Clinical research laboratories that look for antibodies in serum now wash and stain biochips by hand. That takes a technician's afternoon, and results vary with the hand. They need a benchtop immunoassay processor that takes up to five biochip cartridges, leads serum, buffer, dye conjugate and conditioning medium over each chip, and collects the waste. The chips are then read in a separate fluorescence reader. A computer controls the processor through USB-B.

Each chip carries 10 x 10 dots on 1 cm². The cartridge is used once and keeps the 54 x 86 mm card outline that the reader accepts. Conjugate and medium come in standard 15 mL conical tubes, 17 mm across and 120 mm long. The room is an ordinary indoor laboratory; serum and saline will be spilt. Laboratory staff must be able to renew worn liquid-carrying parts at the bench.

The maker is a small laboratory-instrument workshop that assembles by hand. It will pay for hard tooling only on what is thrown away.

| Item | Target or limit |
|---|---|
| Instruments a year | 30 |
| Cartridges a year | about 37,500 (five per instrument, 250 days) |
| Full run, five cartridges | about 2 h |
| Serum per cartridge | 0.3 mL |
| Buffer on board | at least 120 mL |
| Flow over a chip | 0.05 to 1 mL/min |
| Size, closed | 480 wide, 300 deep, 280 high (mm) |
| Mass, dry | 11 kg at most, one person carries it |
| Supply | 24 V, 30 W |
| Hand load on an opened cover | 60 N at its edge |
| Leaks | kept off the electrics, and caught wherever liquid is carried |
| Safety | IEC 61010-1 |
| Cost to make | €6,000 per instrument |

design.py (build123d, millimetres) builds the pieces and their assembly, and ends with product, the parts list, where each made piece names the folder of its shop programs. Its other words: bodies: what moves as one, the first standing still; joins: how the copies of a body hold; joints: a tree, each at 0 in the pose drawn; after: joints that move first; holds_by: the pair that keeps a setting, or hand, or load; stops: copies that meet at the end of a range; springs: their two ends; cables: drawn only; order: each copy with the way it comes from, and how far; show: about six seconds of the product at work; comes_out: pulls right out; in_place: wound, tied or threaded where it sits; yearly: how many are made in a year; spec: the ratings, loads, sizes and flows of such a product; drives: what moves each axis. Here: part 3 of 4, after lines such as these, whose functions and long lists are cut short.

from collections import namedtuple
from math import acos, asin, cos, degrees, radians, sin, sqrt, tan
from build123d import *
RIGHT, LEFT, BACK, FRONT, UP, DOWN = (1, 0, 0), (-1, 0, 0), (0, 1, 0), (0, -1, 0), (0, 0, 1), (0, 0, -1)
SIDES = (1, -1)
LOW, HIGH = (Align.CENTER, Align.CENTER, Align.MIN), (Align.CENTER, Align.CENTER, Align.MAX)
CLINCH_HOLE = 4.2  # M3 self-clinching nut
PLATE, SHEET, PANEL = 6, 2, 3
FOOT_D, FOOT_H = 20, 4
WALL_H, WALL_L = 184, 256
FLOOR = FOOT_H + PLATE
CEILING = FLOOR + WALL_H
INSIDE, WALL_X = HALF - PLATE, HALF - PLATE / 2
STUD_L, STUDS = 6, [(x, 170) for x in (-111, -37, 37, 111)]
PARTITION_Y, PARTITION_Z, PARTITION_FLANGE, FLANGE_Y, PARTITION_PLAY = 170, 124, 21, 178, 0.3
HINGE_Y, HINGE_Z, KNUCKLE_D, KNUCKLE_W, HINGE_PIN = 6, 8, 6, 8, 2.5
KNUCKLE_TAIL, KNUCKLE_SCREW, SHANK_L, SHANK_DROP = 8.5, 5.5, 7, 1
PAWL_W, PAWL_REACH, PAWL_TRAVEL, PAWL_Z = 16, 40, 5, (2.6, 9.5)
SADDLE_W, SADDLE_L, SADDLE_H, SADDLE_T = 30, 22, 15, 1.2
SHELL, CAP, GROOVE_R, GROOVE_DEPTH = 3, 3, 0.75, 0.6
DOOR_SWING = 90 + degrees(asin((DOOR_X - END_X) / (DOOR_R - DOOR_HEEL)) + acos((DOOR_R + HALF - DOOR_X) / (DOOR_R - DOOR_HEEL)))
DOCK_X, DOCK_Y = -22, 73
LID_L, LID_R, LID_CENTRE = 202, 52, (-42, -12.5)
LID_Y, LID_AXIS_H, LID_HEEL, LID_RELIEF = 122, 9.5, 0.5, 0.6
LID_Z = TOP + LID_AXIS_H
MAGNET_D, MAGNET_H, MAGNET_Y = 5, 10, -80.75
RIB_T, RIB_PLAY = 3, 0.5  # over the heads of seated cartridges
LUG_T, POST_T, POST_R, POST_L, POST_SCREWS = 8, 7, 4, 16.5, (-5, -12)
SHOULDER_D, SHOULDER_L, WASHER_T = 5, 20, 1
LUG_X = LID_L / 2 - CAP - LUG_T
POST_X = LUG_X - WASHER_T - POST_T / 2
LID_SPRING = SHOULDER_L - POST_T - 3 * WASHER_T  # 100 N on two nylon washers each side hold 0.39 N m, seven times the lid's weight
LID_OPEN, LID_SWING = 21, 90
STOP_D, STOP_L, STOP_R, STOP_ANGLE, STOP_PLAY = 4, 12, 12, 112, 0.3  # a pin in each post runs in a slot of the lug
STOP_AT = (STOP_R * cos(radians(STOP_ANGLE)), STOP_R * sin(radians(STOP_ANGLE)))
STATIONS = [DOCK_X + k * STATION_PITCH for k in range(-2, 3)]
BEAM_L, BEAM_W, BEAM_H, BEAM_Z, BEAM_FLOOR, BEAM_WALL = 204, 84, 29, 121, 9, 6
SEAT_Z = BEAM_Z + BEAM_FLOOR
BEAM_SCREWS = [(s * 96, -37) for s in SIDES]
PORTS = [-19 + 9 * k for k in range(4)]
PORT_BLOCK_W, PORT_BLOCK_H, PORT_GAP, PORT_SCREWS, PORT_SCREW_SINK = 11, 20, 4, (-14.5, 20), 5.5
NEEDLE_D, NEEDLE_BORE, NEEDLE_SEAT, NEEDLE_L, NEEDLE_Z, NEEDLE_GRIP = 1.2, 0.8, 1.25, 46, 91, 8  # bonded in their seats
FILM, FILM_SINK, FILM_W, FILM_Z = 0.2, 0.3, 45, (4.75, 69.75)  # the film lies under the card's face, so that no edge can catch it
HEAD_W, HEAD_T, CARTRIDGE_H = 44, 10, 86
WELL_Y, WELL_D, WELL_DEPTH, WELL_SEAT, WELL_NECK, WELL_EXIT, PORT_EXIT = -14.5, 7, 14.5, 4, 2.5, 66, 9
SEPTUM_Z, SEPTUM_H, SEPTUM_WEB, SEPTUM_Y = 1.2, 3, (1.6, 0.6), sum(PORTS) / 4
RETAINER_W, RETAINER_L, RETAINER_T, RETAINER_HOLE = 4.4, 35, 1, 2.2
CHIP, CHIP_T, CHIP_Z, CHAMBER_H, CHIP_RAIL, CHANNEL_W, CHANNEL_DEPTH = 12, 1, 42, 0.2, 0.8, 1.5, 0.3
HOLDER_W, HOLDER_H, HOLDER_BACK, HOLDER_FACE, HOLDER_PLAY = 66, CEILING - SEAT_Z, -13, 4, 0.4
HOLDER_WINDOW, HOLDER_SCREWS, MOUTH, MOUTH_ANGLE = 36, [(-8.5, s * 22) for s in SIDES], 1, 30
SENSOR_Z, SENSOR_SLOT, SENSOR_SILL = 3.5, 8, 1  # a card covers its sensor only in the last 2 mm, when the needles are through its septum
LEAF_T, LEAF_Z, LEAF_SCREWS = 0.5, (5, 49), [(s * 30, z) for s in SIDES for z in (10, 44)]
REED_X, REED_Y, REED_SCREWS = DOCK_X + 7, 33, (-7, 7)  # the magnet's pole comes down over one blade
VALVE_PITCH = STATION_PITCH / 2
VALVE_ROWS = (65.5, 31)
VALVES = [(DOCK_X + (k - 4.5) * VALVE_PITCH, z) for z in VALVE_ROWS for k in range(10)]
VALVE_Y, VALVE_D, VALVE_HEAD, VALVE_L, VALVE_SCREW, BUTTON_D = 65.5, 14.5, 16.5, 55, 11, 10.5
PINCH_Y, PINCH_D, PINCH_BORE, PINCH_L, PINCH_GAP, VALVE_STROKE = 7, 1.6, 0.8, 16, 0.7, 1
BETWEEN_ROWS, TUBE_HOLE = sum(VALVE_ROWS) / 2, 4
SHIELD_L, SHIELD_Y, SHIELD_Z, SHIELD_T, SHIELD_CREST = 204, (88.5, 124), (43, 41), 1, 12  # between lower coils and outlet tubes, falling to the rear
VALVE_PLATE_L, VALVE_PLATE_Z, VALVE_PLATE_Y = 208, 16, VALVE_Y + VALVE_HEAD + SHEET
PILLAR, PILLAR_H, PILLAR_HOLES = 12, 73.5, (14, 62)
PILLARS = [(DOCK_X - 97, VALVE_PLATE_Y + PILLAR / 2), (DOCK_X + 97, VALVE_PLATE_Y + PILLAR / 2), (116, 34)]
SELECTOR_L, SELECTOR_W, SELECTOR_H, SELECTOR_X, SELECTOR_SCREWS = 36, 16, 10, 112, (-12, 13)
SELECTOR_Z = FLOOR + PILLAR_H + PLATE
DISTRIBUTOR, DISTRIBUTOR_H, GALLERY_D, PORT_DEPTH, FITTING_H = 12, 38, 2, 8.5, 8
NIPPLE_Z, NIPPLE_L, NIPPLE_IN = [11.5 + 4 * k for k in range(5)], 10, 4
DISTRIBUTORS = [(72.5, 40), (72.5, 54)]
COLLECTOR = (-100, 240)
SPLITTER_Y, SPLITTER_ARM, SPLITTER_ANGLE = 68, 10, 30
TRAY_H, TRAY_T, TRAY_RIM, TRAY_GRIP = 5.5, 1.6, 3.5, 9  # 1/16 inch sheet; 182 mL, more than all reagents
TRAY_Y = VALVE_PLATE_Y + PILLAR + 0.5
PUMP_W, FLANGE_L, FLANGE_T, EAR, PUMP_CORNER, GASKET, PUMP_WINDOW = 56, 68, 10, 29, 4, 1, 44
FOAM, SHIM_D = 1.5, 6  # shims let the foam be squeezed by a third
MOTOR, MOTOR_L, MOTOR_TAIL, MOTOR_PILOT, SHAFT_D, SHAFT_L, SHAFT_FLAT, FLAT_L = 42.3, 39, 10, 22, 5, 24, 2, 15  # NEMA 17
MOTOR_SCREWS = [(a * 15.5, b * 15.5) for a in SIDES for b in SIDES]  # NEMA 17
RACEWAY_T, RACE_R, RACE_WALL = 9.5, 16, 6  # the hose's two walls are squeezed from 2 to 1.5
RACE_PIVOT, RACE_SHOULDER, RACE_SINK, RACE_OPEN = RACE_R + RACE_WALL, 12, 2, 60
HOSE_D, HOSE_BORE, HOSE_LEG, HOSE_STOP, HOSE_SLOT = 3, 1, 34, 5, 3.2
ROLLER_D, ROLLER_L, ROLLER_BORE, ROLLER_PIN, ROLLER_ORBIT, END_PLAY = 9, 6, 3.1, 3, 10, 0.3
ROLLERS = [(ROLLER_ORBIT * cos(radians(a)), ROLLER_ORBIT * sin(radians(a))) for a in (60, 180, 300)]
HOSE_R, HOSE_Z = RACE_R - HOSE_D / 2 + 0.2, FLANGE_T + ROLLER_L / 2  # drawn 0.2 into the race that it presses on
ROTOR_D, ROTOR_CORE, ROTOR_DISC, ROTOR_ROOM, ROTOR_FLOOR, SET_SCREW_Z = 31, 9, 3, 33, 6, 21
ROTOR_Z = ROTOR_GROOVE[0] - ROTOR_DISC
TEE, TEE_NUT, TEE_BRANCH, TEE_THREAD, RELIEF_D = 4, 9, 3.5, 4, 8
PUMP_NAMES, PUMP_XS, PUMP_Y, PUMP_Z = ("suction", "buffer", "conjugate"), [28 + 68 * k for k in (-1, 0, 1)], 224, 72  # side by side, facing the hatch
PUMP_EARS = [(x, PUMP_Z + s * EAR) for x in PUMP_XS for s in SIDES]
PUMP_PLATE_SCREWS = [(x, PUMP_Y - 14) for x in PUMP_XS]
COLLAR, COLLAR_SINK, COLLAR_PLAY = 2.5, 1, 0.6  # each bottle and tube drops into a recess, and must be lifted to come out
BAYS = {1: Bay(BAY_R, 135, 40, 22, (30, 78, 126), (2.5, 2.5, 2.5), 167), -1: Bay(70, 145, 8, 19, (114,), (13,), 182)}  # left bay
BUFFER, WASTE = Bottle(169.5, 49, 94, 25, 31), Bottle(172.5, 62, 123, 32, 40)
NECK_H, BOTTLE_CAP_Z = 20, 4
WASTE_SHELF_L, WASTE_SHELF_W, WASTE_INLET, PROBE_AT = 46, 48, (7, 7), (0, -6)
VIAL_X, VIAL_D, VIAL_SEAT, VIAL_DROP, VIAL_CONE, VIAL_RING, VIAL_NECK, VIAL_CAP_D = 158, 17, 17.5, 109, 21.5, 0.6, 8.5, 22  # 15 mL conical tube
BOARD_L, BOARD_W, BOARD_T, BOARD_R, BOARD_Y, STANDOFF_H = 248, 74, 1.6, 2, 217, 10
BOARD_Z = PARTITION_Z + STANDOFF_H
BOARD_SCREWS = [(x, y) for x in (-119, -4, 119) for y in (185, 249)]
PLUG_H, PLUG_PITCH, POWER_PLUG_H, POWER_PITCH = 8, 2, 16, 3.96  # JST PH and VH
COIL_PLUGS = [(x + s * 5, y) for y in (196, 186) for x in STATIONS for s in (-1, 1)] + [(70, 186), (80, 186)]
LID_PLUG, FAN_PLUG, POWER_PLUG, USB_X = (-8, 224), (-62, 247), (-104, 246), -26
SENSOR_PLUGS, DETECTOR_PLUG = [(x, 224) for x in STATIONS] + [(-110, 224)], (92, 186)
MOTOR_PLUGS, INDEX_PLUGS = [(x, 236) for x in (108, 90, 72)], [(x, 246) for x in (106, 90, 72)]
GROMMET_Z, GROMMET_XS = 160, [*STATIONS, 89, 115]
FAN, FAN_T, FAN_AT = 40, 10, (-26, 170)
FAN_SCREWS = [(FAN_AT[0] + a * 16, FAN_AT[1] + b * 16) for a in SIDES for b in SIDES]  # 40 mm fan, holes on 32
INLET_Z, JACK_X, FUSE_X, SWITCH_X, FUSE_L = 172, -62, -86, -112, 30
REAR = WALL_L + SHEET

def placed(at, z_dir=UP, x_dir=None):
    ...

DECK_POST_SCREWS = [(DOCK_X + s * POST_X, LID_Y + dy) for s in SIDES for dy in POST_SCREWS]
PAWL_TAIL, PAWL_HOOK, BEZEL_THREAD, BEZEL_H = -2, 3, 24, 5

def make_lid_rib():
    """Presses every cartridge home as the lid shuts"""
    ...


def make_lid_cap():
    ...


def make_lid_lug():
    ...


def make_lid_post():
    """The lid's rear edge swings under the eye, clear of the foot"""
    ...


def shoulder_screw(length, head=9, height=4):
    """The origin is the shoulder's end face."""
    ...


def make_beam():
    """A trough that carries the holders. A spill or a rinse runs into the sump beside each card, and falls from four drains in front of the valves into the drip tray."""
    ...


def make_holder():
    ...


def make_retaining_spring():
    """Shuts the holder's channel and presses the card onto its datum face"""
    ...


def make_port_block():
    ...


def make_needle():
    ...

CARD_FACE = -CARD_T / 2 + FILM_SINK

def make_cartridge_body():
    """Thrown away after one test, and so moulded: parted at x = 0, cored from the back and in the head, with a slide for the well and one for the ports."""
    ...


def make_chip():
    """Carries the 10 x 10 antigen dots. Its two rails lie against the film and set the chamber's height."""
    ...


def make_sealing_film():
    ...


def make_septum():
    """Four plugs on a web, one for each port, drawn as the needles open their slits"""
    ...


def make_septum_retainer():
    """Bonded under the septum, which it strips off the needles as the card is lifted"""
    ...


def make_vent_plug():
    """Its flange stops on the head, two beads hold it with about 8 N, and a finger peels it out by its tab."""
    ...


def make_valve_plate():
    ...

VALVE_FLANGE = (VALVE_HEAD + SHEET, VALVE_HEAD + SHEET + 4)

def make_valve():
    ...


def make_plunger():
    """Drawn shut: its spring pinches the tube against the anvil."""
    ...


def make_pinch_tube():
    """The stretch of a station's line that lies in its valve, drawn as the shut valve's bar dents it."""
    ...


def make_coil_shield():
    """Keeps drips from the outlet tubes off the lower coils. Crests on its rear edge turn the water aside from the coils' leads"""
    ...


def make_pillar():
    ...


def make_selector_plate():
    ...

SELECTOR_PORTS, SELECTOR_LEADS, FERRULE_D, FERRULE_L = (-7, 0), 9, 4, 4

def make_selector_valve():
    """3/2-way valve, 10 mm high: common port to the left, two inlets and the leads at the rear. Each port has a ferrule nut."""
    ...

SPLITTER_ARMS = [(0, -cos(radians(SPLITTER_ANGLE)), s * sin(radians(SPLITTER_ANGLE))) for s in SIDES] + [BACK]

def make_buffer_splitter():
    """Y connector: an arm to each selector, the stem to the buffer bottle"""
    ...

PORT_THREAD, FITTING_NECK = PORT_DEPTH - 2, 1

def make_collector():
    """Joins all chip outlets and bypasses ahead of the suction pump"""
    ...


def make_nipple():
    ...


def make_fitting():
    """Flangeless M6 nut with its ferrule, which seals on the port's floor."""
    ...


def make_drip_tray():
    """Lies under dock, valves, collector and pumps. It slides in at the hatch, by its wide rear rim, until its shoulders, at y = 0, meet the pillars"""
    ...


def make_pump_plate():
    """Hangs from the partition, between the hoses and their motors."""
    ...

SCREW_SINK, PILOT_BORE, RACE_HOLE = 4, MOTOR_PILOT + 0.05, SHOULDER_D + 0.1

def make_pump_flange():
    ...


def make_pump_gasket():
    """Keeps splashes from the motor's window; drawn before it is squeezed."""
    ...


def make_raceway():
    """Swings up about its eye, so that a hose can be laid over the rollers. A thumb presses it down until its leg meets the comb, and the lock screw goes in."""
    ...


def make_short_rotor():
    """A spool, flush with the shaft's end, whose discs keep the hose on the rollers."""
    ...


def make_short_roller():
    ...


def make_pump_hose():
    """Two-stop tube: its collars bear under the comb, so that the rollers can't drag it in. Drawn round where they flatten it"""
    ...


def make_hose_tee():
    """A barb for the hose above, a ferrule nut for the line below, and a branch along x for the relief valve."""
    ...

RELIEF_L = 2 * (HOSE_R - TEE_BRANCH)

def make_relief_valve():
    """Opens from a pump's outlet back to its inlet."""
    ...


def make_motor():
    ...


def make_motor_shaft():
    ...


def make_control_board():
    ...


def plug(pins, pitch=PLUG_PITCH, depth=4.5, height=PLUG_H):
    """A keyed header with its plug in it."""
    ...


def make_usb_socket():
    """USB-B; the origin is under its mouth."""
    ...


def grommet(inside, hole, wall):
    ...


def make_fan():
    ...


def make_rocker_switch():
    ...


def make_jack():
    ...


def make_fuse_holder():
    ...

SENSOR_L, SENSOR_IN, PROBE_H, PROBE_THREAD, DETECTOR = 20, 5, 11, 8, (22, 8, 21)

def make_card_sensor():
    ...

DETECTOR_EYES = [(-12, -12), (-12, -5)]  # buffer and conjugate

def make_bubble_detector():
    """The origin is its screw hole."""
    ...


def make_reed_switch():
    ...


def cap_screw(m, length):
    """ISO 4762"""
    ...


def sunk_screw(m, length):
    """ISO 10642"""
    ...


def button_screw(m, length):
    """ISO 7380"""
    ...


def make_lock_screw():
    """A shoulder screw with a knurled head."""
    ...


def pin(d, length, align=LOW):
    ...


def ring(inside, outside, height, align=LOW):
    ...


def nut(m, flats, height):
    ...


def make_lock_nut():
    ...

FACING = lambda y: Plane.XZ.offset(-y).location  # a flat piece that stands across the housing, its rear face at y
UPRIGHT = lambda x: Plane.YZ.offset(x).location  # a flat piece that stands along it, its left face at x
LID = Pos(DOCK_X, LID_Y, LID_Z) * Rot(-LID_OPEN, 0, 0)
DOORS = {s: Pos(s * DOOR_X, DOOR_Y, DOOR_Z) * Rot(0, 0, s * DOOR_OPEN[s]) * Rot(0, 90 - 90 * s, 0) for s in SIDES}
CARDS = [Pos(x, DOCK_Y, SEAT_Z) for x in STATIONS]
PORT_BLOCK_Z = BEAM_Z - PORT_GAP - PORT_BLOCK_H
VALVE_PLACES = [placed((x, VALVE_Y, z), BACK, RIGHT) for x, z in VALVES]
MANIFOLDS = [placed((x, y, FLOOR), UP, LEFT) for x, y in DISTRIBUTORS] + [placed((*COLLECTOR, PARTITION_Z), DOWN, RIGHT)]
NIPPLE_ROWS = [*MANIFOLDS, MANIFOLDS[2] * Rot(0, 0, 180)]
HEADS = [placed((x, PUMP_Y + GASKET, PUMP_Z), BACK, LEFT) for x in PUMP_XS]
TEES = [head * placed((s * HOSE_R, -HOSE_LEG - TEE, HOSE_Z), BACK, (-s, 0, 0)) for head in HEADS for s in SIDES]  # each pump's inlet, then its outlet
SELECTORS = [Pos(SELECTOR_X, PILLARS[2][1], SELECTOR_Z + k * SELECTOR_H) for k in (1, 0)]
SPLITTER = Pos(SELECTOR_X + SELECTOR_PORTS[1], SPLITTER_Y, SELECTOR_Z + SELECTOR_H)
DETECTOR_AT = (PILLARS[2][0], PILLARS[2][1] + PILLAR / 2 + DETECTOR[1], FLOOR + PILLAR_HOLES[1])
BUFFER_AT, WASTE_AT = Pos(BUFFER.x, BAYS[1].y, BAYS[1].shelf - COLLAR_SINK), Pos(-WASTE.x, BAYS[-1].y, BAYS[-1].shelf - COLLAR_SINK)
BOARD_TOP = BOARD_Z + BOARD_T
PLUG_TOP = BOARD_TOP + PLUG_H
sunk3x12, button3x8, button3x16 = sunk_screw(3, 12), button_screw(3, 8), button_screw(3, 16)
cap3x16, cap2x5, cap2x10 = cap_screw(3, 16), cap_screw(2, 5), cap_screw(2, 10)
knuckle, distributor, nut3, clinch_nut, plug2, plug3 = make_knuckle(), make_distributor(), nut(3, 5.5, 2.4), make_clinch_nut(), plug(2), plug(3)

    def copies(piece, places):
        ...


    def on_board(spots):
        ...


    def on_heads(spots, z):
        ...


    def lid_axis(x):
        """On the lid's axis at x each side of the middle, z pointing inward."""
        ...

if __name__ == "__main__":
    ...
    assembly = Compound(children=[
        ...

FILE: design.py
        LID * FACING(LID_CENTRE[0] + RIB_T / 2) * make_lid_rib(),  # Lid rib-1
        *copies(make_lid_cap(), [LID * UPRIGHT(x) for x in (LID_L / 2 - CAP, -LID_L / 2)]),  # Lid cap
        *copies(make_lid_lug(), [LID * UPRIGHT(x) for x in (LUG_X, -LUG_X - LUG_T)]),  # Lid lug
        LID * Pos(0, MAGNET_Y, 0.2 - LID_AXIS_H) * pin(MAGNET_D, MAGNET_H),  # Lid magnet-1
        *copies(shoulder_screw(SHOULDER_L), lid_axis(LUG_X)),  # Shoulder screw
        *copies(ring(5.3, 10, WASHER_T), lid_axis(LUG_X) + lid_axis(POST_X - POST_T / 2)),  # Friction washer
        *copies(ring(5.3, 10, WASHER_T), lid_axis(POST_X - POST_T / 2 - WASHER_T)),  # Thrust washer
        *copies(ring(5.8, 9, LID_SPRING), lid_axis(LUG_X - SHOULDER_L + LID_SPRING)),  # Lid spring
        *copies(make_lid_post(), [Pos(0, LID_Y, LID_Z) * UPRIGHT(DOCK_X + s * POST_X) for s in SIDES]),  # Lid post
        *copies(pin(STOP_D, STOP_L), [Pos(0, *STOP_AT) * place for place in lid_axis(POST_X - POST_T / 2 + STOP_L)]),  # Stop pin
        *copies(sunk3x12, [placed((x, y, CEILING), DOWN) for x, y in DECK_POST_SCREWS]),  # Post screw
        placed((REED_X, REED_Y, CEILING), DOWN, RIGHT) * make_reed_switch(),  # Reed switch-1
        *copies(cap2x10, [placed((REED_X + dx, REED_Y, CEILING - 4), DOWN) for dx in REED_SCREWS]),  # Reed screw

        Pos(DOCK_X, DOCK_Y, BEAM_Z) * make_beam(),  # Beam-1
        *copies(cap_screw(2, 4), [placed((DOCK_X + x, DOCK_Y + y, BEAM_Z), DOWN) for x, y in BEAM_SCREWS]),  # Beam screw
        *copies(make_holder(), CARDS),  # Holder
        *copies(cap3x16, [card * placed((x, y, -BEAM_FLOOR), DOWN) for card in CARDS for x, y in HOLDER_SCREWS]),  # Holder screw
        *copies(make_retaining_spring(), [card * UPRIGHT(HOLDER_FACE) for card in CARDS]),  # Retaining spring
        *copies(cap2x5, [card * placed((HOLDER_FACE + LEAF_T, y, z), RIGHT) for card in CARDS for y, z in LEAF_SCREWS]),  # Spring screw
        *copies(make_card_sensor(), [card * placed((0, HOLDER_W / 2, SENSOR_Z), BACK) for card in CARDS]),  # Card sensor
        *copies(make_port_block(), [Pos(x, DOCK_Y, PORT_BLOCK_Z) for x in STATIONS]),  # Port block
        *copies(ring(2.7, 4.5, PORT_GAP), [Pos(x, DOCK_Y + y, BEAM_Z - PORT_GAP) for x in STATIONS for y in PORT_SCREWS]),  # Spacer
        *copies(cap_screw(2.5, 25), [placed((x, DOCK_Y + y, PORT_BLOCK_Z + PORT_SCREW_SINK), DOWN) for x in STATIONS for y in PORT_SCREWS]),  # Port screw
        *copies(make_needle(), [Pos(x, DOCK_Y + y, NEEDLE_Z) for x in STATIONS for y in PORTS]),  # Needle
        *copies(make_cartridge_body(), CARDS),  # Cartridge body
        *copies(make_chip(), [card * Pos(0, PORTS[2], CHIP_Z) * UPRIGHT(CARD_FACE + CHAMBER_H) for card in CARDS]),  # Chip
        *copies(make_sealing_film(), [card * UPRIGHT(CARD_FACE - FILM) for card in CARDS]),  # Sealing film
        *copies(make_septum(), [card * Pos(0, SEPTUM_Y, SEPTUM_Z) for card in CARDS]),  # Septum
        *copies(make_septum_retainer(), [card * Pos(0, SEPTUM_Y, SEPTUM_Z - RETAINER_T) for card in CARDS]),  # Septum retainer
        *copies(make_vent_plug(), [card * Pos(0, WELL_Y, CARTRIDGE_H) * Rot(0, 0, 135) for card in CARDS]),  # Vent plug

        FACING(VALVE_PLATE_Y) * make_valve_plate(),  # Valve plate-1
        *copies(grommet(2.2, TUBE_HOLE, SHEET), [placed((x, VALVE_PLATE_Y, BETWEEN_ROWS), FRONT) for x, z in VALVES[:10]]),  # Tube grommet
        *copies(make_pillar(), [Pos(x, y, FLOOR) for x, y in PILLARS]),  # Pillar
        *copies(sunk_screw(4, 12), [placed((x, y, FOOT_H), DOWN) for x, y in PILLARS]),  # Floor screw
        *copies(button3x8, [placed((x, VALVE_PLATE_Y - SHEET, FLOOR + z), FRONT) for x, y in PILLARS[:2] for z in PILLAR_HOLES]),  # Plate screw
        Pos(DOCK_X, 0, 0) * make_coil_shield(),  # Coil shield-1
        *copies(button_screw(3, 6), [placed((x, VALVE_PLATE_Y + PILLAR + SHIELD_T, FLOOR + PILLAR_HOLES[0]), BACK) for x, y in PILLARS[:2]]),  # Shield screw
        *copies(make_valve(), VALVE_PLACES),  # Valve
        *copies(make_plunger(), VALVE_PLACES),  # Plunger
        *copies(make_pinch_tube(), [Pos(x, VALVE_Y + PINCH_Y, z) for x, z in VALVES]),  # Pinch tube
        *copies(cap2x5, [placed((x, VALVE_PLATE_Y - SHEET, z + s * VALVE_SCREW), FRONT) for x, z in VALVES for s in SIDES]),  # Valve screw
        Pos(0, TRAY_Y, FLOOR) * make_drip_tray(),  # Drip tray-1
        Pos(SELECTOR_X, PILLARS[2][1], SELECTOR_Z - PLATE) * make_selector_plate(),  # Selector plate-1
        Pos(*PILLARS[2], SELECTOR_Z) * sunk_screw(3, 10),  # Pillar screw-1
        *copies(make_selector_valve(), SELECTORS),  # Selector valve
        *copies(cap_screw(2, 25), [SELECTORS[0] * Pos(x, 0, SELECTOR_H) for x in SELECTOR_SCREWS]),  # Selector screw
        SPLITTER * make_buffer_splitter(),  # Buffer splitter-1
        Pos(DETECTOR_AT[0], 0, DETECTOR_AT[2]) * FACING(DETECTOR_AT[1]) * make_bubble_detector(),  # Bubble detector-1
        placed(DETECTOR_AT, BACK) * button3x16,  # Detector screw-1
        *copies(distributor, MANIFOLDS[:1]),  # Buffer distributor
        *copies(distributor, MANIFOLDS[1:2]),  # Distributor
        MANIFOLDS[2] * make_collector(),  # Collector-1
        *copies(make_nipple(), [place * placed((DISTRIBUTOR / 2 - NIPPLE_IN, 0, z), RIGHT) for place in NIPPLE_ROWS for z in NIPPLE_Z]),  # Nipple
        *copies(make_fitting(), [place * Pos(0, 0, DISTRIBUTOR_H) for place in MANIFOLDS]),  # Fitting
        *copies(sunk3x12, [placed((x, y, FOOT_H), DOWN) for x, y in DISTRIBUTORS]),  # Distributor screw
        Pos(*COLLECTOR, PARTITION_Z + SHEET) * button3x8,  # Collector screw-1

        Pos(0, 0, 0) * make_pump_plate(),  # Pump plate-1
        *copies(clinch_nut, [placed((x, y, PARTITION_Z - SHEET), DOWN) for x, y in PUMP_PLATE_SCREWS]),  # Hanger nut
        *copies(button3x8, [Pos(x, y, PARTITION_Z + SHEET) for x, y in PUMP_PLATE_SCREWS]),  # Hanger screw
        *copies(clinch_nut, [placed((x, PUMP_Y - SHEET, z), FRONT) for x, z in PUMP_EARS]),  # Pump nut
        *copies(make_motor(), HEADS),  # Motor
        *copies(make_motor_shaft(), HEADS),  # Motor shaft
        *copies(make_pump_flange(), HEADS),  # Pump flange
        *copies(make_pump_gasket(), on_heads([(0, 0)], -FOAM)),  # Pump gasket
        *copies(ring(3.1, SHIM_D, GASKET), on_heads([(0, EAR), (0, -EAR)], -GASKET)),  # Pump shim
        *copies(cap_screw(3, 10), on_heads(MOTOR_SCREWS, FLANGE_T - SCREW_SINK)),  # Motor screw
        *copies(cap_screw(3, 12), on_heads([(0, EAR), (0, -EAR)], FLANGE_T - SCREW_SINK)),  # Pump screw
        *copies(make_short_rotor(), HEADS),  # Short rotor
        *copies(make_short_roller(), on_heads(ROLLERS, FLANGE_T)),  # Short roller
        *copies(pin(ROLLER_PIN, 16), on_heads(ROLLERS, ROTOR_Z + END_PLAY)),  # Short roller pin
        *copies(pin(3, 10, HIGH), [head * placed((SHAFT_FLAT + 10, 0, SET_SCREW_Z), RIGHT) for head in HEADS]),  # Set screw
        *copies(make_raceway(), on_heads([(0, 0)], FLANGE_T)),  # Raceway
        *copies(shoulder_screw(RACE_SHOULDER), on_heads([(-RACE_PIVOT, 0)], FLANGE_T - RACE_SINK)),  # Raceway screw
        *copies(ring(5.3, 10, 0.5), on_heads([(-RACE_PIVOT, 0)], FLANGE_T + RACEWAY_T)),  # Wave washer
        *copies(make_lock_screw(), on_heads([(RACE_PIVOT, 0)], FLANGE_T - RACE_SINK)),  # Lock screw
        *copies(make_pump_hose(), on_heads([(0, 0)], HOSE_Z)),  # Pump hose
        *copies(make_hose_tee(), TEES),  # Hose tee
        *copies(make_relief_valve(), [head * placed((0, -HOSE_LEG - TEE, HOSE_Z), RIGHT) for head in HEADS]),  # Relief valve

        Pos(0, BOARD_Y, BOARD_Z) * make_control_board(),  # Control board-1
        *copies(ring(3, CLINCH_HOLE, STANDOFF_H), [Pos(x, y, PARTITION_Z) for x, y in BOARD_SCREWS]),  # Standoff
        *copies(button3x8, on_board(BOARD_SCREWS)),  # Board screw
        *copies(plug2, on_board(COIL_PLUGS + [LID_PLUG, FAN_PLUG])),  # Two-pin plug
        *copies(plug3, on_board(SENSOR_PLUGS + INDEX_PLUGS)),  # Three-pin plug
        *copies(plug(4), on_board(MOTOR_PLUGS)),  # Motor plug
        Pos(*DETECTOR_PLUG, BOARD_TOP) * plug(4),  # Detector plug-1
        Pos(*POWER_PLUG, BOARD_TOP) * plug(2, POWER_PITCH, 8.5, POWER_PLUG_H),  # Power plug-1
        Pos(USB_X, REAR, BOARD_TOP) * make_usb_socket(),  # USB socket-1
        placed((FAN_AT[0], WALL_L, FAN_AT[1]), FRONT, RIGHT) * make_fan(),  # Fan-1
        *copies(button3x16, [placed((x, REAR, z), BACK) for x, z in FAN_SCREWS]),  # Fan screw
        *copies(make_lock_nut(), [placed((x, WALL_L - FAN_T, z), FRONT) for x, z in FAN_SCREWS]),  # Fan nut
        placed((JACK_X, REAR, INLET_Z), BACK) * make_jack(),  # Supply jack-1
        placed((JACK_X, WALL_L, INLET_Z), FRONT) * nut(8, 13, 4),  # Jack nut-1
        placed((FUSE_X, REAR, INLET_Z), BACK) * make_fuse_holder(),  # Fuse holder-1
        placed((FUSE_X, WALL_L, INLET_Z), FRONT) * nut(12, 18, 6),  # Fuse nut-1
        placed((SWITCH_X, REAR, INLET_Z), BACK, RIGHT) * make_rocker_switch(),  # Rocker switch-1
    ])


# ---- Tubes and leads
def line(d, finish, *corners):
    """A tube or lead that runs from corner to corner and rounds each as widely as the legs allow."""
    p = [Vector(c) for c in corners]
    ways = [(b - a).normalized() for a, b in zip(p, p[1:])]
    turns = [0, *(tan(radians(u.get_angle(v)) / 2) for u, v in zip(ways, ways[1:])), 0]
    radii = [(b - a).length / max(s + t, 1e-6) for a, b, s, t in zip(p, p[1:], turns, turns[1:])]
    points = [(p[0], ways[0])]
    for k in range(1, len(p) - 1):
        reach = min(radii[k - 1], radii[k], 40) * turns[k]
        a, b = p[k] - ways[k - 1] * reach, p[k] + ways[k] * reach
        crown = (a + b) / 2 + (p[k] - (a + b) / 2) / (1 + sqrt(1 + turns[k] ** 2))
        points += [(a, ways[k - 1]), (crown, (ways[k - 1] + ways[k]).normalized()), (b, ways[k])]
    points.append((p[-1], ways[-1]))
    kept = [now for now, then in zip(points, points[1:]) if (now[0] - then[0]).length > 0.3] + points[-1:]
    return {"d": d, "finish": finish, "through": [["frame", [round(v, 2) for v in at], [round(v, 3) for v in way]] for at, way in kept]}


def tube(*corners):
    """0.8 x 1.6. Supply and waste lines are PTFE and end in ferrules. A station's lines are silicone, in one length from needle through valve to nipple,
    stretched 6 over each, where they hold about 2 bar against the relief valves' 0.5; they are drawn only up to the ends"""
    return line(1.6, MILKY, *corners)


def spot(place, x, y, z):
    return tuple((place * Pos(x, y, z)).position)


WHITE, BLUE, MILKY, BLACK = "#e9ebe0 paint", "#5a6ea6 paint", "#e6e7e2 plastic", "black plastic"
SLOT_Y, OVER_TRAY, VALVE_TAIL = VALVE_Y + PINCH_Y, FLOOR + TRAY_H + 2, VALVE_Y + VALVE_L


def nipple_tip(row, k):
    return spot(NIPPLE_ROWS[row], DISTRIBUTOR / 2 + NIPPLE_L - NIPPLE_IN, 0, NIPPLE_Z[k])


def pump_port(k, z):
    """The way down from a hose's tee to the height z."""
    x, y, nut_end = spot(TEES[k], 0, 0, -TEE_NUT)
    return [(x, y, nut_end), (x, y, z)]

def station_tubes(k):
    """Two inlets through the lower row; the chip's outlet and the bypass through the upper row, and on to the collector."""
    x, (upper, lower), ends = STATIONS[k], VALVE_ROWS, PINCH_L / 2
    tubes = []
    for j, side in enumerate((-1, 1)):
        vx, inlet, outlet = x + side * VALVE_PITCH / 2, DOCK_Y + PORTS[j], DOCK_Y + PORTS[j + 2]
        tubes.append(tube((x, outlet, NEEDLE_Z), (x, outlet, 87), (vx, SLOT_Y, 77.5), (vx, SLOT_Y, upper + ends)))
        tubes.append(tube((x, inlet, NEEDLE_Z), (x, inlet, 80), (x + side * 4 - 4, 56 + 4 * j, 58), (vx, SLOT_Y, 47), (vx, SLOT_Y, lower + ends)))
        tip = nipple_tip(j, k)
        lane, start = tip[1] - 6 + 2 * k, (vx, SLOT_Y, lower - ends)
        floor = [(vx + 6, lane, OVER_TRAY), (min(vx + 60, 20), lane, OVER_TRAY)] if k < 3 else [(min(vx, 34) - 8, lane, OVER_TRAY + k - 3)]
        tubes.append(tube(start, (vx, SLOT_Y, OVER_TRAY), *floor, (tip[0] - 22 + 2 * k, lane, tip[2]), (tip[0] - 6, *tip[1:]), tip))
        left, level = 2 * k + j < 5, (2 * k + j) % 5
        tip = nipple_tip(3 if left else 2, -1 - level)
        lane, z = tip[0] + (-11 if left else 11), BETWEEN_ROWS + 2 * (level - 2)
        tubes.append(tube((vx, SLOT_Y, upper - ends), (vx, SLOT_Y, BETWEEN_ROWS), (vx, VALVE_TAIL, BETWEEN_ROWS), (vx, 134, z), (lane, 138, z), (lane, 205, tip[2]),
                          (lane, *tip[1:]), tip))
    return tubes


def supply_tubes():
    """Reservoirs to selectors, selectors to dosing pumps, pumps through the bubble detector to the distributors, collector to suction pump to waste bottle."""
    (front, middle, rear), z, low = BAYS[1].holes, BAYS[1].hole_z, OVER_TRAY + 1.5
    inlet = lambda valve, port: spot(SELECTORS[valve], SELECTOR_PORTS[port], SELECTOR_W / 2 + FERRULE_L, SELECTOR_H / 2)
    common = [spot(place, -SELECTOR_L / 2 - FERRULE_L, 0, SELECTOR_H / 2) for place in SELECTORS]
    ports, tops = ([spot(place, 0, 0, DISTRIBUTOR_H + up) for place in MANIFOLDS] for up in (0, FITTING_H))
    medium, conjugate = inlet(0, 0), inlet(1, 0)
    *arms, stem = [spot(SPLITTER, *(SPLITTER_ARM * v for v in way)) for way in SPLITTER_ARMS]
    (eye, a_eye), (_, b_eye) = [(DETECTOR_AT[0] + dx, DETECTOR_AT[2] + dz) for dx, dz in DETECTOR_EYES]
    suck, blow, a_in, a_out, b_in, b_out = [pump_port(k, low) for k in range(6)]
    mouth, y, high = spot(WASTE_AT, *WASTE_INLET, 5), BAYS[-1].holes[0] - 2.5, BAYS[-1].hole_z
    slack = [(-152, y, high), (-152, y, 148), (mouth[0], y - 6, 148), (mouth[0], y - 8, high - 2)]  # so that the bottle comes out of its slot
    return [
        tube((VIAL_X, front, 31), (VIAL_X, front, 145), (VIAL_X, front, 153), (147, 13, 153), (142, 7, 137), (142, 7, 116), (150, 11, 103), (165, 18, 103), (175, 27, 118),
             (175, front, 142), (160, front, z), (INSIDE, front, z), (120, front, z), (104, 28, 132), (80, 30, 112), (60, 36, 78),
             (40, 40, 52), (34, 42, 22), (56, 63, low), (88, 64, 46), (90, 70, 80), (conjugate[0], 68, conjugate[2]), conjugate),
        tube((BUFFER.x, middle, 45), (BUFFER.x, middle, 157), (BUFFER.x, middle, 168), (196, 102, 166), (198, 109, 136), (197, 110, 66), (182, 106, 66), (186, 126, 110),
             (184, 120, 152), (168, middle, z + 7), (152, middle, z), (INSIDE, middle, z), (stem[0], middle, z), (stem[0], 92, stem[2]), stem),
        *[tube(arm, inlet(k, 1)) for k, arm in enumerate(arms)],
        tube((VIAL_X, rear, 31), (VIAL_X, rear, 145), (VIAL_X, rear, 156), (172, 120, 154), (176, 120, 120), (180, 114, 60), (180, 128, 60), (180, rear, 120),
             (175, rear, 150), (156, rear, z), (INSIDE, rear, z), (medium[0], rear, z), (medium[0], 90, medium[2]), medium),
        tube(common[0], (52, 34, 106), (28, 32, 52), (14, 28, 13), (96, 24, 13), (88, 70, low), (88, 180, low), (a_in[0][0], 205, low), *a_in[::-1]),
        tube(common[1], (52, 34, 94), (30, 28, 56), (30, 22, 13), (100, 20, 16), (99, 70, low), (99, 190, low), (b_in[0][0], 215, low), *b_in[::-1]),
        tube(*a_out, (a_out[0][0], 220, low), (50, 200, low + 7), (eye, 160, low + 7), (eye, 110, a_eye), (eye, 40, a_eye), (eye, 28, a_eye),
             (*ports[0][:2], 70), tops[0], ports[0]),
        tube(*b_out, (b_out[0][0], 165, low), (eye + 3, 115, b_eye), (eye, 80, b_eye), (eye, 40, b_eye), (eye, 31, b_eye), (86, 34, 78),
             (*ports[1][:2], 78), tops[1], ports[1]),
        tube(ports[2], (*ports[2][:2], low), *suck[::-1]),
        tube(*blow, (blow[0][0], 200, low), (-128, 126, low), (-128, 126, 140), (-118, y, 162), (-118, y, high), (-INSIDE, y, high), *slack, (*mouth[:2], high - 2), mouth),
    ]


def pair(route, plug_at):
    """A coil's red and white leads, side by side, into their plug."""
    route = [*route, (*plug_at, route[-1][2]), (*plug_at, PLUG_TOP)]
    return [line(1, colour, *[(x + s * PLUG_PITCH / 2, y, z) for x, y, z in route]) for s, colour in ((-1, "red plastic"), (1, "white plastic"))]


def cord(d, route, plug_at):
    """A sheathed cable that ends by dropping into its plug."""
    return line(d, BLACK, *route, (*plug_at, route[-1][2]), (*plug_at, PLUG_TOP))


def through(k, dx, dz, y):
    """From y into the k-th grommet, dx and dz off its middle."""
    return [(GROMMET_XS[k] + dx, along, GROMMET_Z + dz) for along in (y, PARTITION_Y - 2, PARTITION_Y + 7)]


def leads():
    wires = []
    for k, (x, z) in enumerate(VALVES):
        y, dz = (147, 1) if k < 10 else (151, -1.5)
        wires += pair([(x, VALVE_TAIL, z), (x, y, z), *through(k % 10 // 2, (k % 2 - 0.5) * 4, dz, y)], COIL_PLUGS[k])
    for k, place in enumerate(SELECTORS):
        x, y, z = spot(place, SELECTOR_LEADS, SELECTOR_W / 2, SELECTOR_H / 2)
        wires += pair([(x, y, z), (x, 140 + 4 * k, z), *through(5, -2, 1 - 2.5 * k, 145 + 4 * k)], COIL_PLUGS[20 + k])
    x, y, z = DETECTOR_AT[0], DETECTOR_AT[1], DETECTOR_AT[2] - 10
    wires.append(cord(2.5, [(x, y, z), (x, 150, z), *through(5, 2.5, 0, 153)], DETECTOR_PLUG))
    z = SEAT_Z + SENSOR_Z
    for k, x in enumerate(STATIONS):
        slack = [(x, 129, z), (x, 129, 80), (x, 142, 80)]  # so that the deck can be lifted
        wires.append(cord(2, [(x, DOCK_Y + HOLDER_W / 2 + SENSOR_L - SENSOR_IN, z), *slack, *through(k, 0, 4.5, 142)], SENSOR_PLUGS[k]))
    probe, y, z = spot(WASTE_AT, *PROBE_AT, NECK_H + 1.5 + PROBE_H), BAYS[-1].holes[0] + 2.5, BAYS[-1].hole_z
    wires.append(cord(2, [probe, (*probe[:2], z + 4), (-186, 96, z + 3), (-172, y, z), (-118, y, z), *through(0, -3, 3.5, 148)], SENSOR_PLUGS[5]))
    wires += pair([(DOCK_X + 9, REED_Y + 5, CEILING - 2), (DOCK_X + 11, 60, CEILING - 2), (DOCK_X + 11, 125, CEILING - 4), *through(2, 2.7, 3.3, 155)], LID_PLUG)
    tail = PUMP_Y + GASKET - MOTOR_L - MOTOR_TAIL
    for k, x in enumerate(PUMP_XS):
        for d, side, y, plug_at in ((3, -1, 158, MOTOR_PLUGS[k]), (2, 1, 154, INDEX_PLUGS[k])):
            z, way = PUMP_Z + 8 * side, through(6, 3.2 * (1 - k), 2 * side, y)
            across = [(x, y, 104 + 4 * k), (way[0][0], y, 104 + 4 * k)] * (x < PUMP_XS[-1])
            wires.append(cord(d, [(x, tail, z), (x, y, z), *across, *way], plug_at))
    x, y, z = FAN_AT[0] + 2 - FAN / 2, WALL_L - FAN_T, FAN_AT[1] - 8
    wires += pair([(x, y, z), (x, y - 10, z), (FAN_PLUG[0], y - 12, z - 7)], FAN_PLUG)
    jack, fuse, switch, top = REAR - 13, REAR - FUSE_L, REAR - 17, BOARD_TOP + POWER_PLUG_H
    plus, minus = [(POWER_PLUG[0] + s * POWER_PITCH / 2, POWER_PLUG[1]) for s in (-1, 1)]
    link = lambda a, ya, b, yb: line(1.8, "red plastic", (a, ya, INLET_Z), (a, fuse - 12, INLET_Z), (b, fuse - 12, INLET_Z), (b, yb, INLET_Z))
    return wires + [
        link(JACK_X - 2, jack, FUSE_X + 2, fuse), link(FUSE_X - 2, fuse, SWITCH_X + 2.5, switch),
        line(1.8, "red plastic", (SWITCH_X - 2.5, switch, INLET_Z), (SWITCH_X - 2.5, 228, INLET_Z), (plus[0], 228, top + 7), (*plus, top + 7), (*plus, top)),
        line(1.8, BLACK, (JACK_X + 2, jack, INLET_Z), (JACK_X + 2, 230, INLET_Z), (JACK_X - 14, 230, top + 7), (*minus, top + 7), (*minus, top)),
    ]


# ---- The product
def n(piece, *numbers):
    return [f"{piece}-{k}" for k in numbers]


def run(piece, last, first=1):
    return n(piece, *range(first, last + 1))


def share(piece, k, each):
    """The copies that belong to the k-th of several like groups, counted from 0."""
    return run(piece, (k + 1) * each, k * each + 1)


def made(name, material, finish, **more):
    return {name: {"folder": name.lower().replace(" ", "_"), "material": material, "finish": finish, **more}}


def bought(what, *names, **more):
    return {name: {"bought": what, **more} for name in names}


def thread(male, d, pitch, start, end):
    return {"male": male, "d": d, "pitch": pitch, "from": list(start), "to": list(end)}


def join(how, firsts, seconds):
    """Joins each of the firsts to its second; one second serves for all."""
    return [[a, b, how] for a, b in zip(firsts, seconds * len(firsts) if len(seconds) == 1 else seconds)]


def put(copies, way=None, travel=30):
    return {"put": copies, **({"from": list(way), "travel": travel} if way else {})}


def group(name, *steps):
    return {"group": name, "steps": list(steps)}


def pump_steps(k):
    one, head = lambda *names: [f"{name}-{k + 1}" for name in names], HEADS[k]
    outward = [(Vector(spot(head, x, y, 0)) - head.position).normalized() for x, y in ROLLERS]
    return [
        group(f"rotor {k + 1}", put(one("Short rotor")), *[put([roll], way, 15) for roll, way in zip(share("Short roller", k, 3), outward)],
              put(share("Short roller pin", k, 3), BACK, 25)),
        group(f"relief {k + 1}", put(one("Relief valve")), put(n("Hose tee", 2 * k + 1), LEFT, 10), put(n("Hose tee", 2 * k + 2), RIGHT, 10)),
        group(f"pump {k + 1}", put(one("Motor", "Motor shaft")), put(one("Pump flange"), BACK), put(share("Motor screw", k, 4), BACK, 20),
              put([f"@rotor {k + 1}"], BACK, 25), put(one("Set screw"), LEFT),
              {"put": one("Pump hose"), "in_place": "wound"},  # laid over the rollers and pressed into the comb
              put([f"@relief {k + 1}"], DOWN, 10),
              {**put(one("Raceway"), BACK, 20), "turn": {"at": spot(head, -RACE_PIVOT, 0, FLANGE_T), "axis": BACK, "angle": RACE_OPEN}},
              put(one("Wave washer"), BACK, 10), put(one("Raceway screw", "Lock screw"), BACK, 25),
              put(one("Pump gasket"), FRONT, 60), put(share("Pump shim", k, 2), FRONT, 10)),
        put([f"@pump {k + 1}"], BACK, 90), put(share("Pump screw", k, 2), BACK, 20),
    ]


def hung(name, way):
    """A bottle or tube slides in along its slot and drops into the recess."""
    return {"put": [name], "path": [[0, 0, COLLAR_SINK + 0.5], [70 * v for v in way]]}


def door_copies(k):
    return n("Door shell", k + 1), share("Door cap", k, 2), share("Door block", k, 4), share("Long band", k, 2), share("Short band", k, 2), n("Strike plate", k + 1)


def door_steps(k, side):
    shell, caps, blocks, long_bands, short_bands, strike = door_copies(k)
    inward = (Vector(spot(DOORS[side], -1, 0, 0)) - DOORS[side].position).normalized()
    return [
        group(f"door {k + 1}", put(shell), put(long_bands + short_bands, inward, 90), put(blocks[:2], UP), put(blocks[2:], DOWN), put(caps[:1], UP, 10),
              put(caps[1:], DOWN, 10), put(strike, inward, 10)),
        put(n("Door washer", k + 1), UP, 5), put([f"@door {k + 1}"], (side, 0, 0), 120),
    ]


def turned_by_lid(way):
    return Vector(spot(LID, *way)) - LID.position


ALU, SHEET_ALU, POM = "aluminium 6061-T6", "aluminium 5052-H32", "acetal (POM)"
STAINLESS = {"material": "stainless steel 304", "finish": "stainless steel"}
FIVE, THREE, TWENTY = range(5), range(3), range(20)
DOOR_NAMES, PAWL_NAMES = ("right door", "left door"), ("right pawl", "left pawl")
BARRELS = ["Right hinge barrel-1", "Left hinge barrel-1"]
BULKHEADS, MANIFOLD_NAMES = ["Right bulkhead-1", "Left bulkhead-1"], ["Buffer distributor-1", "Distributor-1", "Collector-1", "Collector-1"]
PLUGS = [*run("Two-pin plug", 24), *run("Three-pin plug", 9), *run("Motor plug", 3), "Detector plug-1", "Power plug-1", "USB socket-1"]
HINGE, PIVOT, LATCH = "miniature drill-in barrel hinge 6 x 16, knurled shank", "miniature pivot hinge 6 x 8, knurled shank", "flush slam latch 26 with return spring"
PINCH_VALVE = "solenoid pinch valve 24 V 2.8 W, normally closed, with return spring, for 0.8 x 1.6 tube"
STEPPER = "stepper motor NEMA 17 x 39, 0.4 N m, 0.4 A, shaft 5 x 24 with flat, with index sensor"
RETRACTED = dict.fromkeys(PAWL_NAMES, PAWL_TRAVEL)
LID_SHUT, LID_UP, DOOR_WIDE = -LID_OPEN, LID_SWING - LID_OPEN, round(DOOR_SWING, 1)
OUTLETS, BYPASSES, BUFFER_INLETS, CONJUGATE_INLETS = (range(first, first + 10, 2) for first in (0, 1, 10, 11))


def valves_open(*numbers):
    return {f"valve {k + 1}": VALVE_STROKE * (k in numbers) for k in TWENTY}


def pumping(name, angle):
    """A pump's rotor, with its rollers rolling on the hose."""
    spin = round(angle * (ROLLER_ORBIT + ROLLER_D / 2) / (ROLLER_D / 2))
    return {f"{name} pump": angle, **{f"{name} roller {j + 1}": -spin for j in THREE}}


def protocol():
    """The stations are served in turn, one way at a time, and no pump turns against a shut valve. Serum is drawn over each chip. Each reagent is first brought up
    through the bypass and then led over the chip; it is dosed a tenth faster than it is drawn off, so that the rest backs up into the emptied well and no air comes down."""
    steps, angles, stages = [], dict.fromkeys(PUMP_NAMES, 0), [({"suction": 45}, [OUTLETS])]
    for name, inlets in (("buffer", BUFFER_INLETS), ("conjugate", CONJUGATE_INLETS)):
        stages += [({"suction": 45, name: 50}, [inlets, way]) for way in (BYPASSES, OUTLETS)]
    for strokes, rows in stages:
        for k in FIVE:
            move = valves_open(*(row[k] for row in rows))
            for name, angle in strokes.items():
                angles[name] += angle
                move.update(pumping(name, angles[name]))
            steps.append({"move": move, "seconds": 0.15, "steady": True})
    return steps


product = {
    "name": "Benchtop immunoassay processor for five biochip cartridges",
    "yearly": 30,
    "pieces": {
        **made("Base", ALU, WHITE), **made("Deck", ALU, WHITE), **made("Right bulkhead", ALU, WHITE), **made("Left bulkhead", ALU, WHITE),
        **made("Fascia", SHEET_ALU, WHITE), **made("Keeper", SHEET_ALU, "#2a2a33 paint"), **made("Partition", SHEET_ALU, "#2a2a33 paint"),
        **made("Rear panel", SHEET_ALU, WHITE), **made("Hatch", SHEET_ALU, WHITE), **made("Reagent shelf", ALU, WHITE), **made("Waste shelf", ALU, WHITE),
        **made("Bench tab", ALU, WHITE), **made("Flap", ALU, WHITE), **made("Latch saddle", "stainless steel 304", "stainless steel"),
        **made("Door shell", "ABS", BLUE), **made("Door cap", "ABS", BLUE), **made("Door block", "ABS", BLACK),
        **made("Long band", "ABS", BLACK), **made("Short band", "ABS", BLACK), **made("Strike plate", "stainless steel 430", "stainless steel"),
        **made("Lid shell", "ABS", BLUE), **made("Lid cap", "ABS", BLUE), **made("Lid block", "ABS", BLUE), **made("Lid band", "ABS", BLACK),
        **made("Lid rib", "ABS", BLACK), **made("Lid lug", ALU, "black anodised"), **made("Lid post", ALU, "black anodised"),
        **made("Beam", POM, "#d8bd9c plastic"), **made("Holder", POM, BLACK), **made("Retaining spring", "stainless spring steel 301", "stainless steel", flexible=True),
        **made("Port block", "PC", "#c9ccd4 plastic"), **made("Needle", "stainless steel 316", "stainless steel"), **made("Nipple", "stainless steel 316", "stainless steel"),
        **made("Cartridge body", "PC", BLACK), **made("Chip", "acrylic", BLACK), **made("Sealing film", "PET", "clear"), **made("Septum retainer", "PC", BLACK),
        **made("Valve plate", SHEET_ALU, "aluminium"), **made("Coil shield", SHEET_ALU, "aluminium"), **made("Pillar", ALU, "black anodised"), **made("Selector plate", ALU, "aluminium"),
        **made("Drip tray", "PETG", "clear"), **made("Distributor", "PC", "white plastic"), **made("Buffer distributor", "PC", "#d5d5e0 plastic", folder="distributor"),
        **made("Collector", "PC", "white plastic"), **made("Pump plate", SHEET_ALU, "#2a2a33 paint"),
        **made("Pump flange", ALU, "aluminium"), **made("Raceway", POM, "white plastic"), **made("Pump gasket", "foam", "black rubber"),
        **made("Short rotor", ALU, "aluminium"), **made("Short roller", POM, BLACK),
        **made("Control board", "FR4", "green"),

        **bought("ISO10642 M3x12", "Base screw", "Post screw", "Distributor screw"), **bought("ISO10642 M3x12", "Deck screw", finish=WHITE),
        **bought("ISO10642 M3x10", "Keeper screw", "Partition screw", finish=WHITE), **bought("ISO10642 M3x10", "Pillar screw"),
        **bought("ISO10642 M4x8", "Tab screw"), **bought("ISO10642 M4x12", "Floor screw"), **bought("ISO10642 M2.5x6", "Flap screw"),
        **bought("ISO7380 M3x8", "Board screw", "Rear screw", "Plate screw", "Collector screw", "Hanger screw", **STAINLESS),
        **bought("ISO7380 M3x16", "Fan screw", "Detector screw"), **bought("ISO7380 M3x6", "Shield screw", **STAINLESS),
        **bought("ISO4762 M2x5", "Valve screw", "Spring screw", **STAINLESS), **bought("ISO4762 M2x10", "Shelf screw", "Reed screw"),
        **bought("ISO4762 M2x25", "Selector screw", **STAINLESS), **bought("ISO4762 M2x4", "Beam screw", **STAINLESS),
        **bought("ISO4762 M2.5x25", "Port screw", **STAINLESS), **bought("ISO4762 M3x16", "Holder screw", **STAINLESS), **bought("ISO4762 M4x5", "Latch screw", **STAINLESS),
        # The screws of the pumps and the pin locks are set with medium thread locker.
        **bought("ISO4762 M3x10", "Motor screw"), **bought("ISO4762 M3x12", "Pump screw"), **bought("ISO4026 M3x10", "Set screw"), **bought("ISO4026 M3x4", "Pin lock"),
        **bought("ISO4032 M3", "Fascia nut"), **bought("ISO10511 M3", "Fan nut"), **bought("ISO4035 M8x1", "Jack nut"), **bought("ISO4035 M12x1", "Fuse nut"),
        **bought("ISO4035 M8x1", "Probe nut", material="PA6", finish="white plastic"), **bought("CLINCH M3", "Keeper nut", "Pump nut", "Partition nut", "Hanger nut"),
        **bought("capacitor-discharge weld stud M3 x 6, without flange", "Fascia stud", material=SHEET_ALU, finish="aluminium",
                 threads=[thread(True, 3, 0.5, (0, 0, 0), (0, 0, STUD_L))]),
        **bought("ISO2338 4x20", "Door pin"), **bought("ISO2338 4x12", "Stop pin"), **bought("ISO2338 3x16", "Short roller pin"),
        **bought("NYLON M4", "Door washer"), **bought("NYLON M5", "Friction washer"), **bought("ISO7089 M5", "Thrust washer"), **bought("DIN137 M5", "Wave washer"),
        **bought("shim ring DIN 988 3 x 6 x 1", "Pump shim", **STAINLESS),
        **bought("compression spring, wire 1.6, outside 9, free length 12.5, ground ends, 40 N/mm", "Lid spring", **STAINLESS),
        **bought("STANDOFF M3x10", "Standoff"), **bought("MAGNET 5x10", "Lid magnet"),
        **bought("FOOT 20x4", "Foot"), **bought("SWITCH rocker", "Rocker switch"), **bought("JACK 5.5x2.1", "Supply jack"),
        **{name: {"bought": what, **STAINLESS, "threads": [thread(True, 4, 0.7, (0, 0, 0), (0, 0, -6))]} for name, what in (
            ("Shoulder screw", "shoulder screw 5 x 20, M4, with locking patch"), ("Raceway screw", "shoulder screw 5 x 12, M4, with locking patch"),
            ("Lock screw", "knurled shoulder screw 5 x 12, M4"))},
        **bought("knurled thumb screw DIN 653 M3 x 8", "Thumb screw", **STAINLESS, threads=[thread(True, 3, 0.5, (0, 0, 0), (0, 0, -8))]),
        **bought("spacer sleeve 2.7 x 4.5 x 4", "Spacer", material="brass C360", finish="nickel"),
        **bought("rubber grommet 12 x 15 x 2", "Grommet", material="rubber", finish="black rubber"),
        **bought("rubber grommet 10 x 13 x 6", "Wall grommet", material="rubber", finish="black rubber"),
        **bought("silicone grommet 2.2 x 4 x 2", "Tube grommet", material="silicone", finish=MILKY),
        **bought(HINGE, "Right hinge barrel", "Left hinge barrel", material="stainless steel 304", finish="blackened steel"),
        **bought(PIVOT, "Pivot pin", **STAINLESS),
        **{name: {"bought": unit, "material": "stainless steel 304", "finish": "blackened steel",
                  "threads": [thread(False, 2.5, 0.45, (0, -KNUCKLE_SCREW, -KNUCKLE_D / 2), (0, -KNUCKLE_SCREW, 1))]}
                  for name, unit in (("Hinge knuckle", HINGE), ("Pivot knuckle", PIVOT))},
        **bought(LATCH, "Latch cup", material="zinc", finish="nickel", grams=18,
                 threads=[thread(False, 4, 0.7, (0, 0, SADDLE_H - SADDLE_T), (0, 0, PAWL_Z[1] + 0.1)), thread(True, BEZEL_THREAD, 1, (0, 0, 0), (0, 0, -BEZEL_H))]),
        **bought("latch bezel M24 x 1", "Latch bezel", material="zinc", finish="nickel", threads=[thread(False, BEZEL_THREAD, 1, (0, 0, 0), (0, 0, -BEZEL_H))]),
        **bought(LATCH, "Latch pawl", material="zinc", finish="nickel", grams=12),
        **bought("round press-in magnetic catch 14 with barbed shank, 10 N", "Magnetic catch", material="PA6", finish=BLACK, grams=5),
        **bought(PINCH_VALVE, "Valve", finish="white plastic", grams=30,
                 threads=[thread(False, 2, 0.4, (0, s * VALVE_SCREW, VALVE_FLANGE[0]), (0, s * VALVE_SCREW, VALVE_FLANGE[1])) for s in SIDES]),
        **bought(PINCH_VALVE, "Plunger", finish="#3d3944 plastic", grams=5),
        **bought("silicone tube 0.8 x 1.6", "Pinch tube", material="silicone", finish=MILKY, tube=PINCH_D),
        **bought("two-stop silicone pump tube 1 x 3", "Pump hose", material="silicone", finish=MILKY, tube=HOSE_D),
        **bought("PEEK tee: barb for 1 mm hose, ferrule nut for 1.6 tube, branch M5", "Hose tee", finish="#efe9d2 plastic", grams=0.6,
                 threads=[thread(True, 5, 0.8, (TEE_BRANCH, 0, 0), (TEE_BRANCH + TEE_THREAD, 0, 0))]),
        **bought("in-line relief valve 0.5 bar, PEEK and FKM, ports M5", "Relief valve", finish="#efe9d2 plastic", grams=1.5,
                 threads=[thread(False, 5, 0.8, (0, 0, s * RELIEF_L / 2), (0, 0, s * (RELIEF_L / 2 - TEE_THREAD - 1))) for s in SIDES]),
        **bought("PEEK Y connector with ferrule nuts for 1.6 tube", "Buffer splitter", finish="#efe9d2 plastic", grams=0.7),
        **bought("3/2-way solenoid diaphragm valve, 10 mm, PEEK, 24 V 2 W", "Selector valve", finish="#efe9d2 plastic", grams=18),
        **bought("flangeless tube fitting M6 with ferrule, for 1.6 tube", "Fitting", material=POM, finish=BLACK,
                 threads=[thread(True, 6, 1, (0, 0, FITTING_NECK), (0, 0, 0.5 - PORT_THREAD))]),
        **bought("pre-slit silicone septum strip, four plugs at 9 mm", "Septum", material="silicone", finish="white rubber"),
        **bought("soft vent plug 7 with flange, pull tab and hydrophobic membrane", "Vent plug", material="TPE", finish="white rubber"),
        **bought(STEPPER, "Motor", finish="blackened steel", grams=220, threads=[thread(False, 3, 0.5, (x, y, 0), (x, y, -5)) for x, y in MOTOR_SCREWS]),
        **bought(STEPPER, "Motor shaft", finish="steel", grams=55),
        **{f"{name} bottle": {"bought": f"narrow-neck PP bottle {ml} mL", "material": "PP", "finish": "#dcdcd2 plastic",
                              "threads": [thread(True, size.neck, 3, (0, 0, BOTTLE_CAP_Z), (0, 0, NECK_H))]}
           for name, ml, size in (("Buffer", 150, BUFFER), ("Waste", 330, WASTE))},
        **bought("vented bottle cap 25 with tube port", "Buffer cap", material="PP", finish=MILKY,
                 threads=[thread(False, BUFFER.neck, 3, (0, 0, BOTTLE_CAP_Z), (0, 0, NECK_H))]),
        **bought("vented bottle cap 32 with two ports", "Waste cap", material="PP", finish=MILKY,
                 threads=[thread(False, WASTE.neck, 3, (0, 0, BOTTLE_CAP_Z), (0, 0, NECK_H))]),
        **bought("conical centrifuge tube 15 mL", "Conical tube", material="PP", finish="clear", threads=[thread(True, VIAL_D, 3, (0, 0, VIAL_RING), (0, 0, VIAL_NECK))]),
        **bought("vented cap for a 15 mL tube, with tube port", "Tube cap", material="HDPE", finish="#2f62c0 plastic",
                 threads=[thread(False, VIAL_D, 3, (0, 0, VIAL_RING), (0, 0, VIAL_NECK))]),
        **bought("optical level probe M8, 5 V, with 3-pin socket", "Level probe", finish=BLACK, grams=4, threads=[thread(True, 8, 1, (0, 0, 0), (0, 0, -PROBE_THREAD))]),
        **bought("optical bubble detector 5 V, two channels, 4-wire, for 1.6 tube", "Bubble detector", finish=BLACK, grams=5),
        **bought("reflective optical sensor M4, IP67, 5 V, 3-wire", "Card sensor", finish="nickel", grams=2, threads=[thread(True, 4, 0.7, (0, 0, 0), (0, 0, -SENSOR_IN))]),
        **bought("flat-pack reed switch, normally open, 10 to 15 AT", "Reed switch", finish=BLACK, grams=2),
        **bought("fan 40 x 10, 24 V 1 W", "Fan", finish=BLACK, grams=15),
        **bought("panel fuse holder 5 x 20 with fuse T1.6A", "Fuse holder", finish=BLACK, grams=6, threads=[thread(True, 12, 1, (0, 0, 0), (0, 0, -12))]),
        **bought("JST PH header and plug, 2 pins", "Two-pin plug", finish="white plastic", grams=0.3),
        **bought("JST PH header and plug, 3 pins", "Three-pin plug", finish="white plastic", grams=0.4),
        **bought("JST PH header and plug, 4 pins", "Motor plug", "Detector plug", finish="white plastic", grams=0.5),
        **bought("JST VH header and plug, 2 pins, 10 A", "Power plug", finish="white plastic", grams=1.5),
        **bought("USB-B socket", "USB socket", finish="nickel", grams=3),
    },
    "bodies": {
        "frame": ["Base-1"],
        "flap": ["Flap-1", *[copy for piece in ("Hinge knuckle", "Pivot knuckle", "Latch cup", "Latch bezel", "Latch saddle", "Latch screw")
                             for copy in run(piece, 2)], *run("Flap screw", 4)],
        **{name: n("Latch pawl", k + 1) for k, name in enumerate(PAWL_NAMES)},
        **{name: sum(door_copies(k), []) for k, name in enumerate(DOOR_NAMES)},
        "lid": ["Lid shell-1", "Lid band-1", "Lid block-1", "Lid rib-1", "Lid magnet-1",
                *[copy for piece in ("Lid cap", "Lid lug", "Shoulder screw") for copy in run(piece, 2)]],
        **{f"cartridge {k + 1}": [f"{piece}-{k + 1}" for piece in ("Cartridge body", "Chip", "Sealing film", "Septum", "Septum retainer", "Vent plug")] for k in FIVE},
        **{f"plunger {k + 1}": n("Plunger", k + 1) for k in TWENTY},
        **{f"{name} rotor": [f"{piece}-{k + 1}" for piece in ("Short rotor", "Motor shaft", "Set screw")] + share("Short roller pin", k, 3) for k, name in enumerate(PUMP_NAMES)},
        **{f"{name} roller {j + 1}": n("Short roller", 3 * k + j + 1) for k, name in enumerate(PUMP_NAMES) for j in THREE},
    },
    "joins": [
        *join("glue", run("Foot", 4), ["Base-1"]), *join("weld", run("Fascia stud", 4), ["Fascia-1"]), *join("press", run("Keeper nut", 3), ["Keeper-1"]),
        *join("press", run("Standoff", 6) + run("Partition nut", 4), ["Partition-1"]), *join("press", run("Pump nut", 6) + run("Hanger nut", 3), ["Pump plate-1"]),
        *join("snap", run("Grommet", 7), ["Partition-1"]), *join("snap", ["Wall grommet-1"], ["Left bulkhead-1"]),
        *join("snap", run("Tube grommet", 10), ["Valve plate-1"]), *join("snap", ["Rocker switch-1"], ["Rear panel-1"]),
        *join("press", BARRELS, ["Base-1"]), *join("press", run("Pivot pin", 2), BULKHEADS), *join("press", run("Magnetic catch", 2), BULKHEADS),
        # Solvent cement joins ABS to ABS; acrylic adhesive holds the lugs, strike plates and magnet, epoxy the needles and nipples.
        *[pair for shell, caps, blocks, longs, shorts, strike in map(door_copies, (0, 1))
          for pair in join("glue", caps + blocks + longs + shorts, shell) + join("glue", blocks, [caps[0], caps[0], caps[1], caps[1]]) + join("glue", strike, blocks[1:2])],
        *join("glue", run("Lid cap", 2) + run("Lid lug", 2) + ["Lid band-1", "Lid block-1", "Lid rib-1"], ["Lid shell-1"]),
        *join("glue", run("Lid lug", 2), run("Lid cap", 2)), *join("glue", run("Lid cap", 2), ["Lid rib-1"]),
        *join("glue", ["Lid magnet-1"], ["Lid block-1"]), *join("press", run("Stop pin", 2), run("Lid post", 2)),
        *[pair for k in FIVE for pair in join("glue", share("Needle", k, 4), n("Port block", k + 1))],
        *[pair for how, piece in (("glue", "Chip"), ("glue", "Sealing film"), ("press", "Septum"), ("glue", "Septum retainer"), ("press", "Vent plug"))
          for pair in join(how, run(piece, 5), run("Cartridge body", 5))],
        *join("press", run("Pinch tube", 20), run("Valve", 20)),  # stretched, laid in through the slit, and held as it swells again
        *[pair for k, block in enumerate(MANIFOLD_NAMES) for pair in join("glue", share("Nipple", k, 5), [block])],
        # Retaining compound holds the rollers' pins; the rollers run on PTFE grease.
        *[pair for k in THREE for pair in join("glue", share("Short roller pin", k, 3), n("Short rotor", k + 1))],
        *[pair for k in THREE for pair in join("press", share("Hose tee", k, 2), n("Pump hose", k + 1))],
        *join("solder", PLUGS, ["Control board-1"]),  # only the headers are soldered; each is drawn as one with the plug that latches into it
        *join("rests", ["Buffer bottle-1", *run("Conical tube", 2)], ["Reagent shelf-1"]), *join("rests", ["Waste bottle-1"], ["Waste shelf-1"]),
        *join("rests", ["Drip tray-1"], ["Base-1"]),
    ],
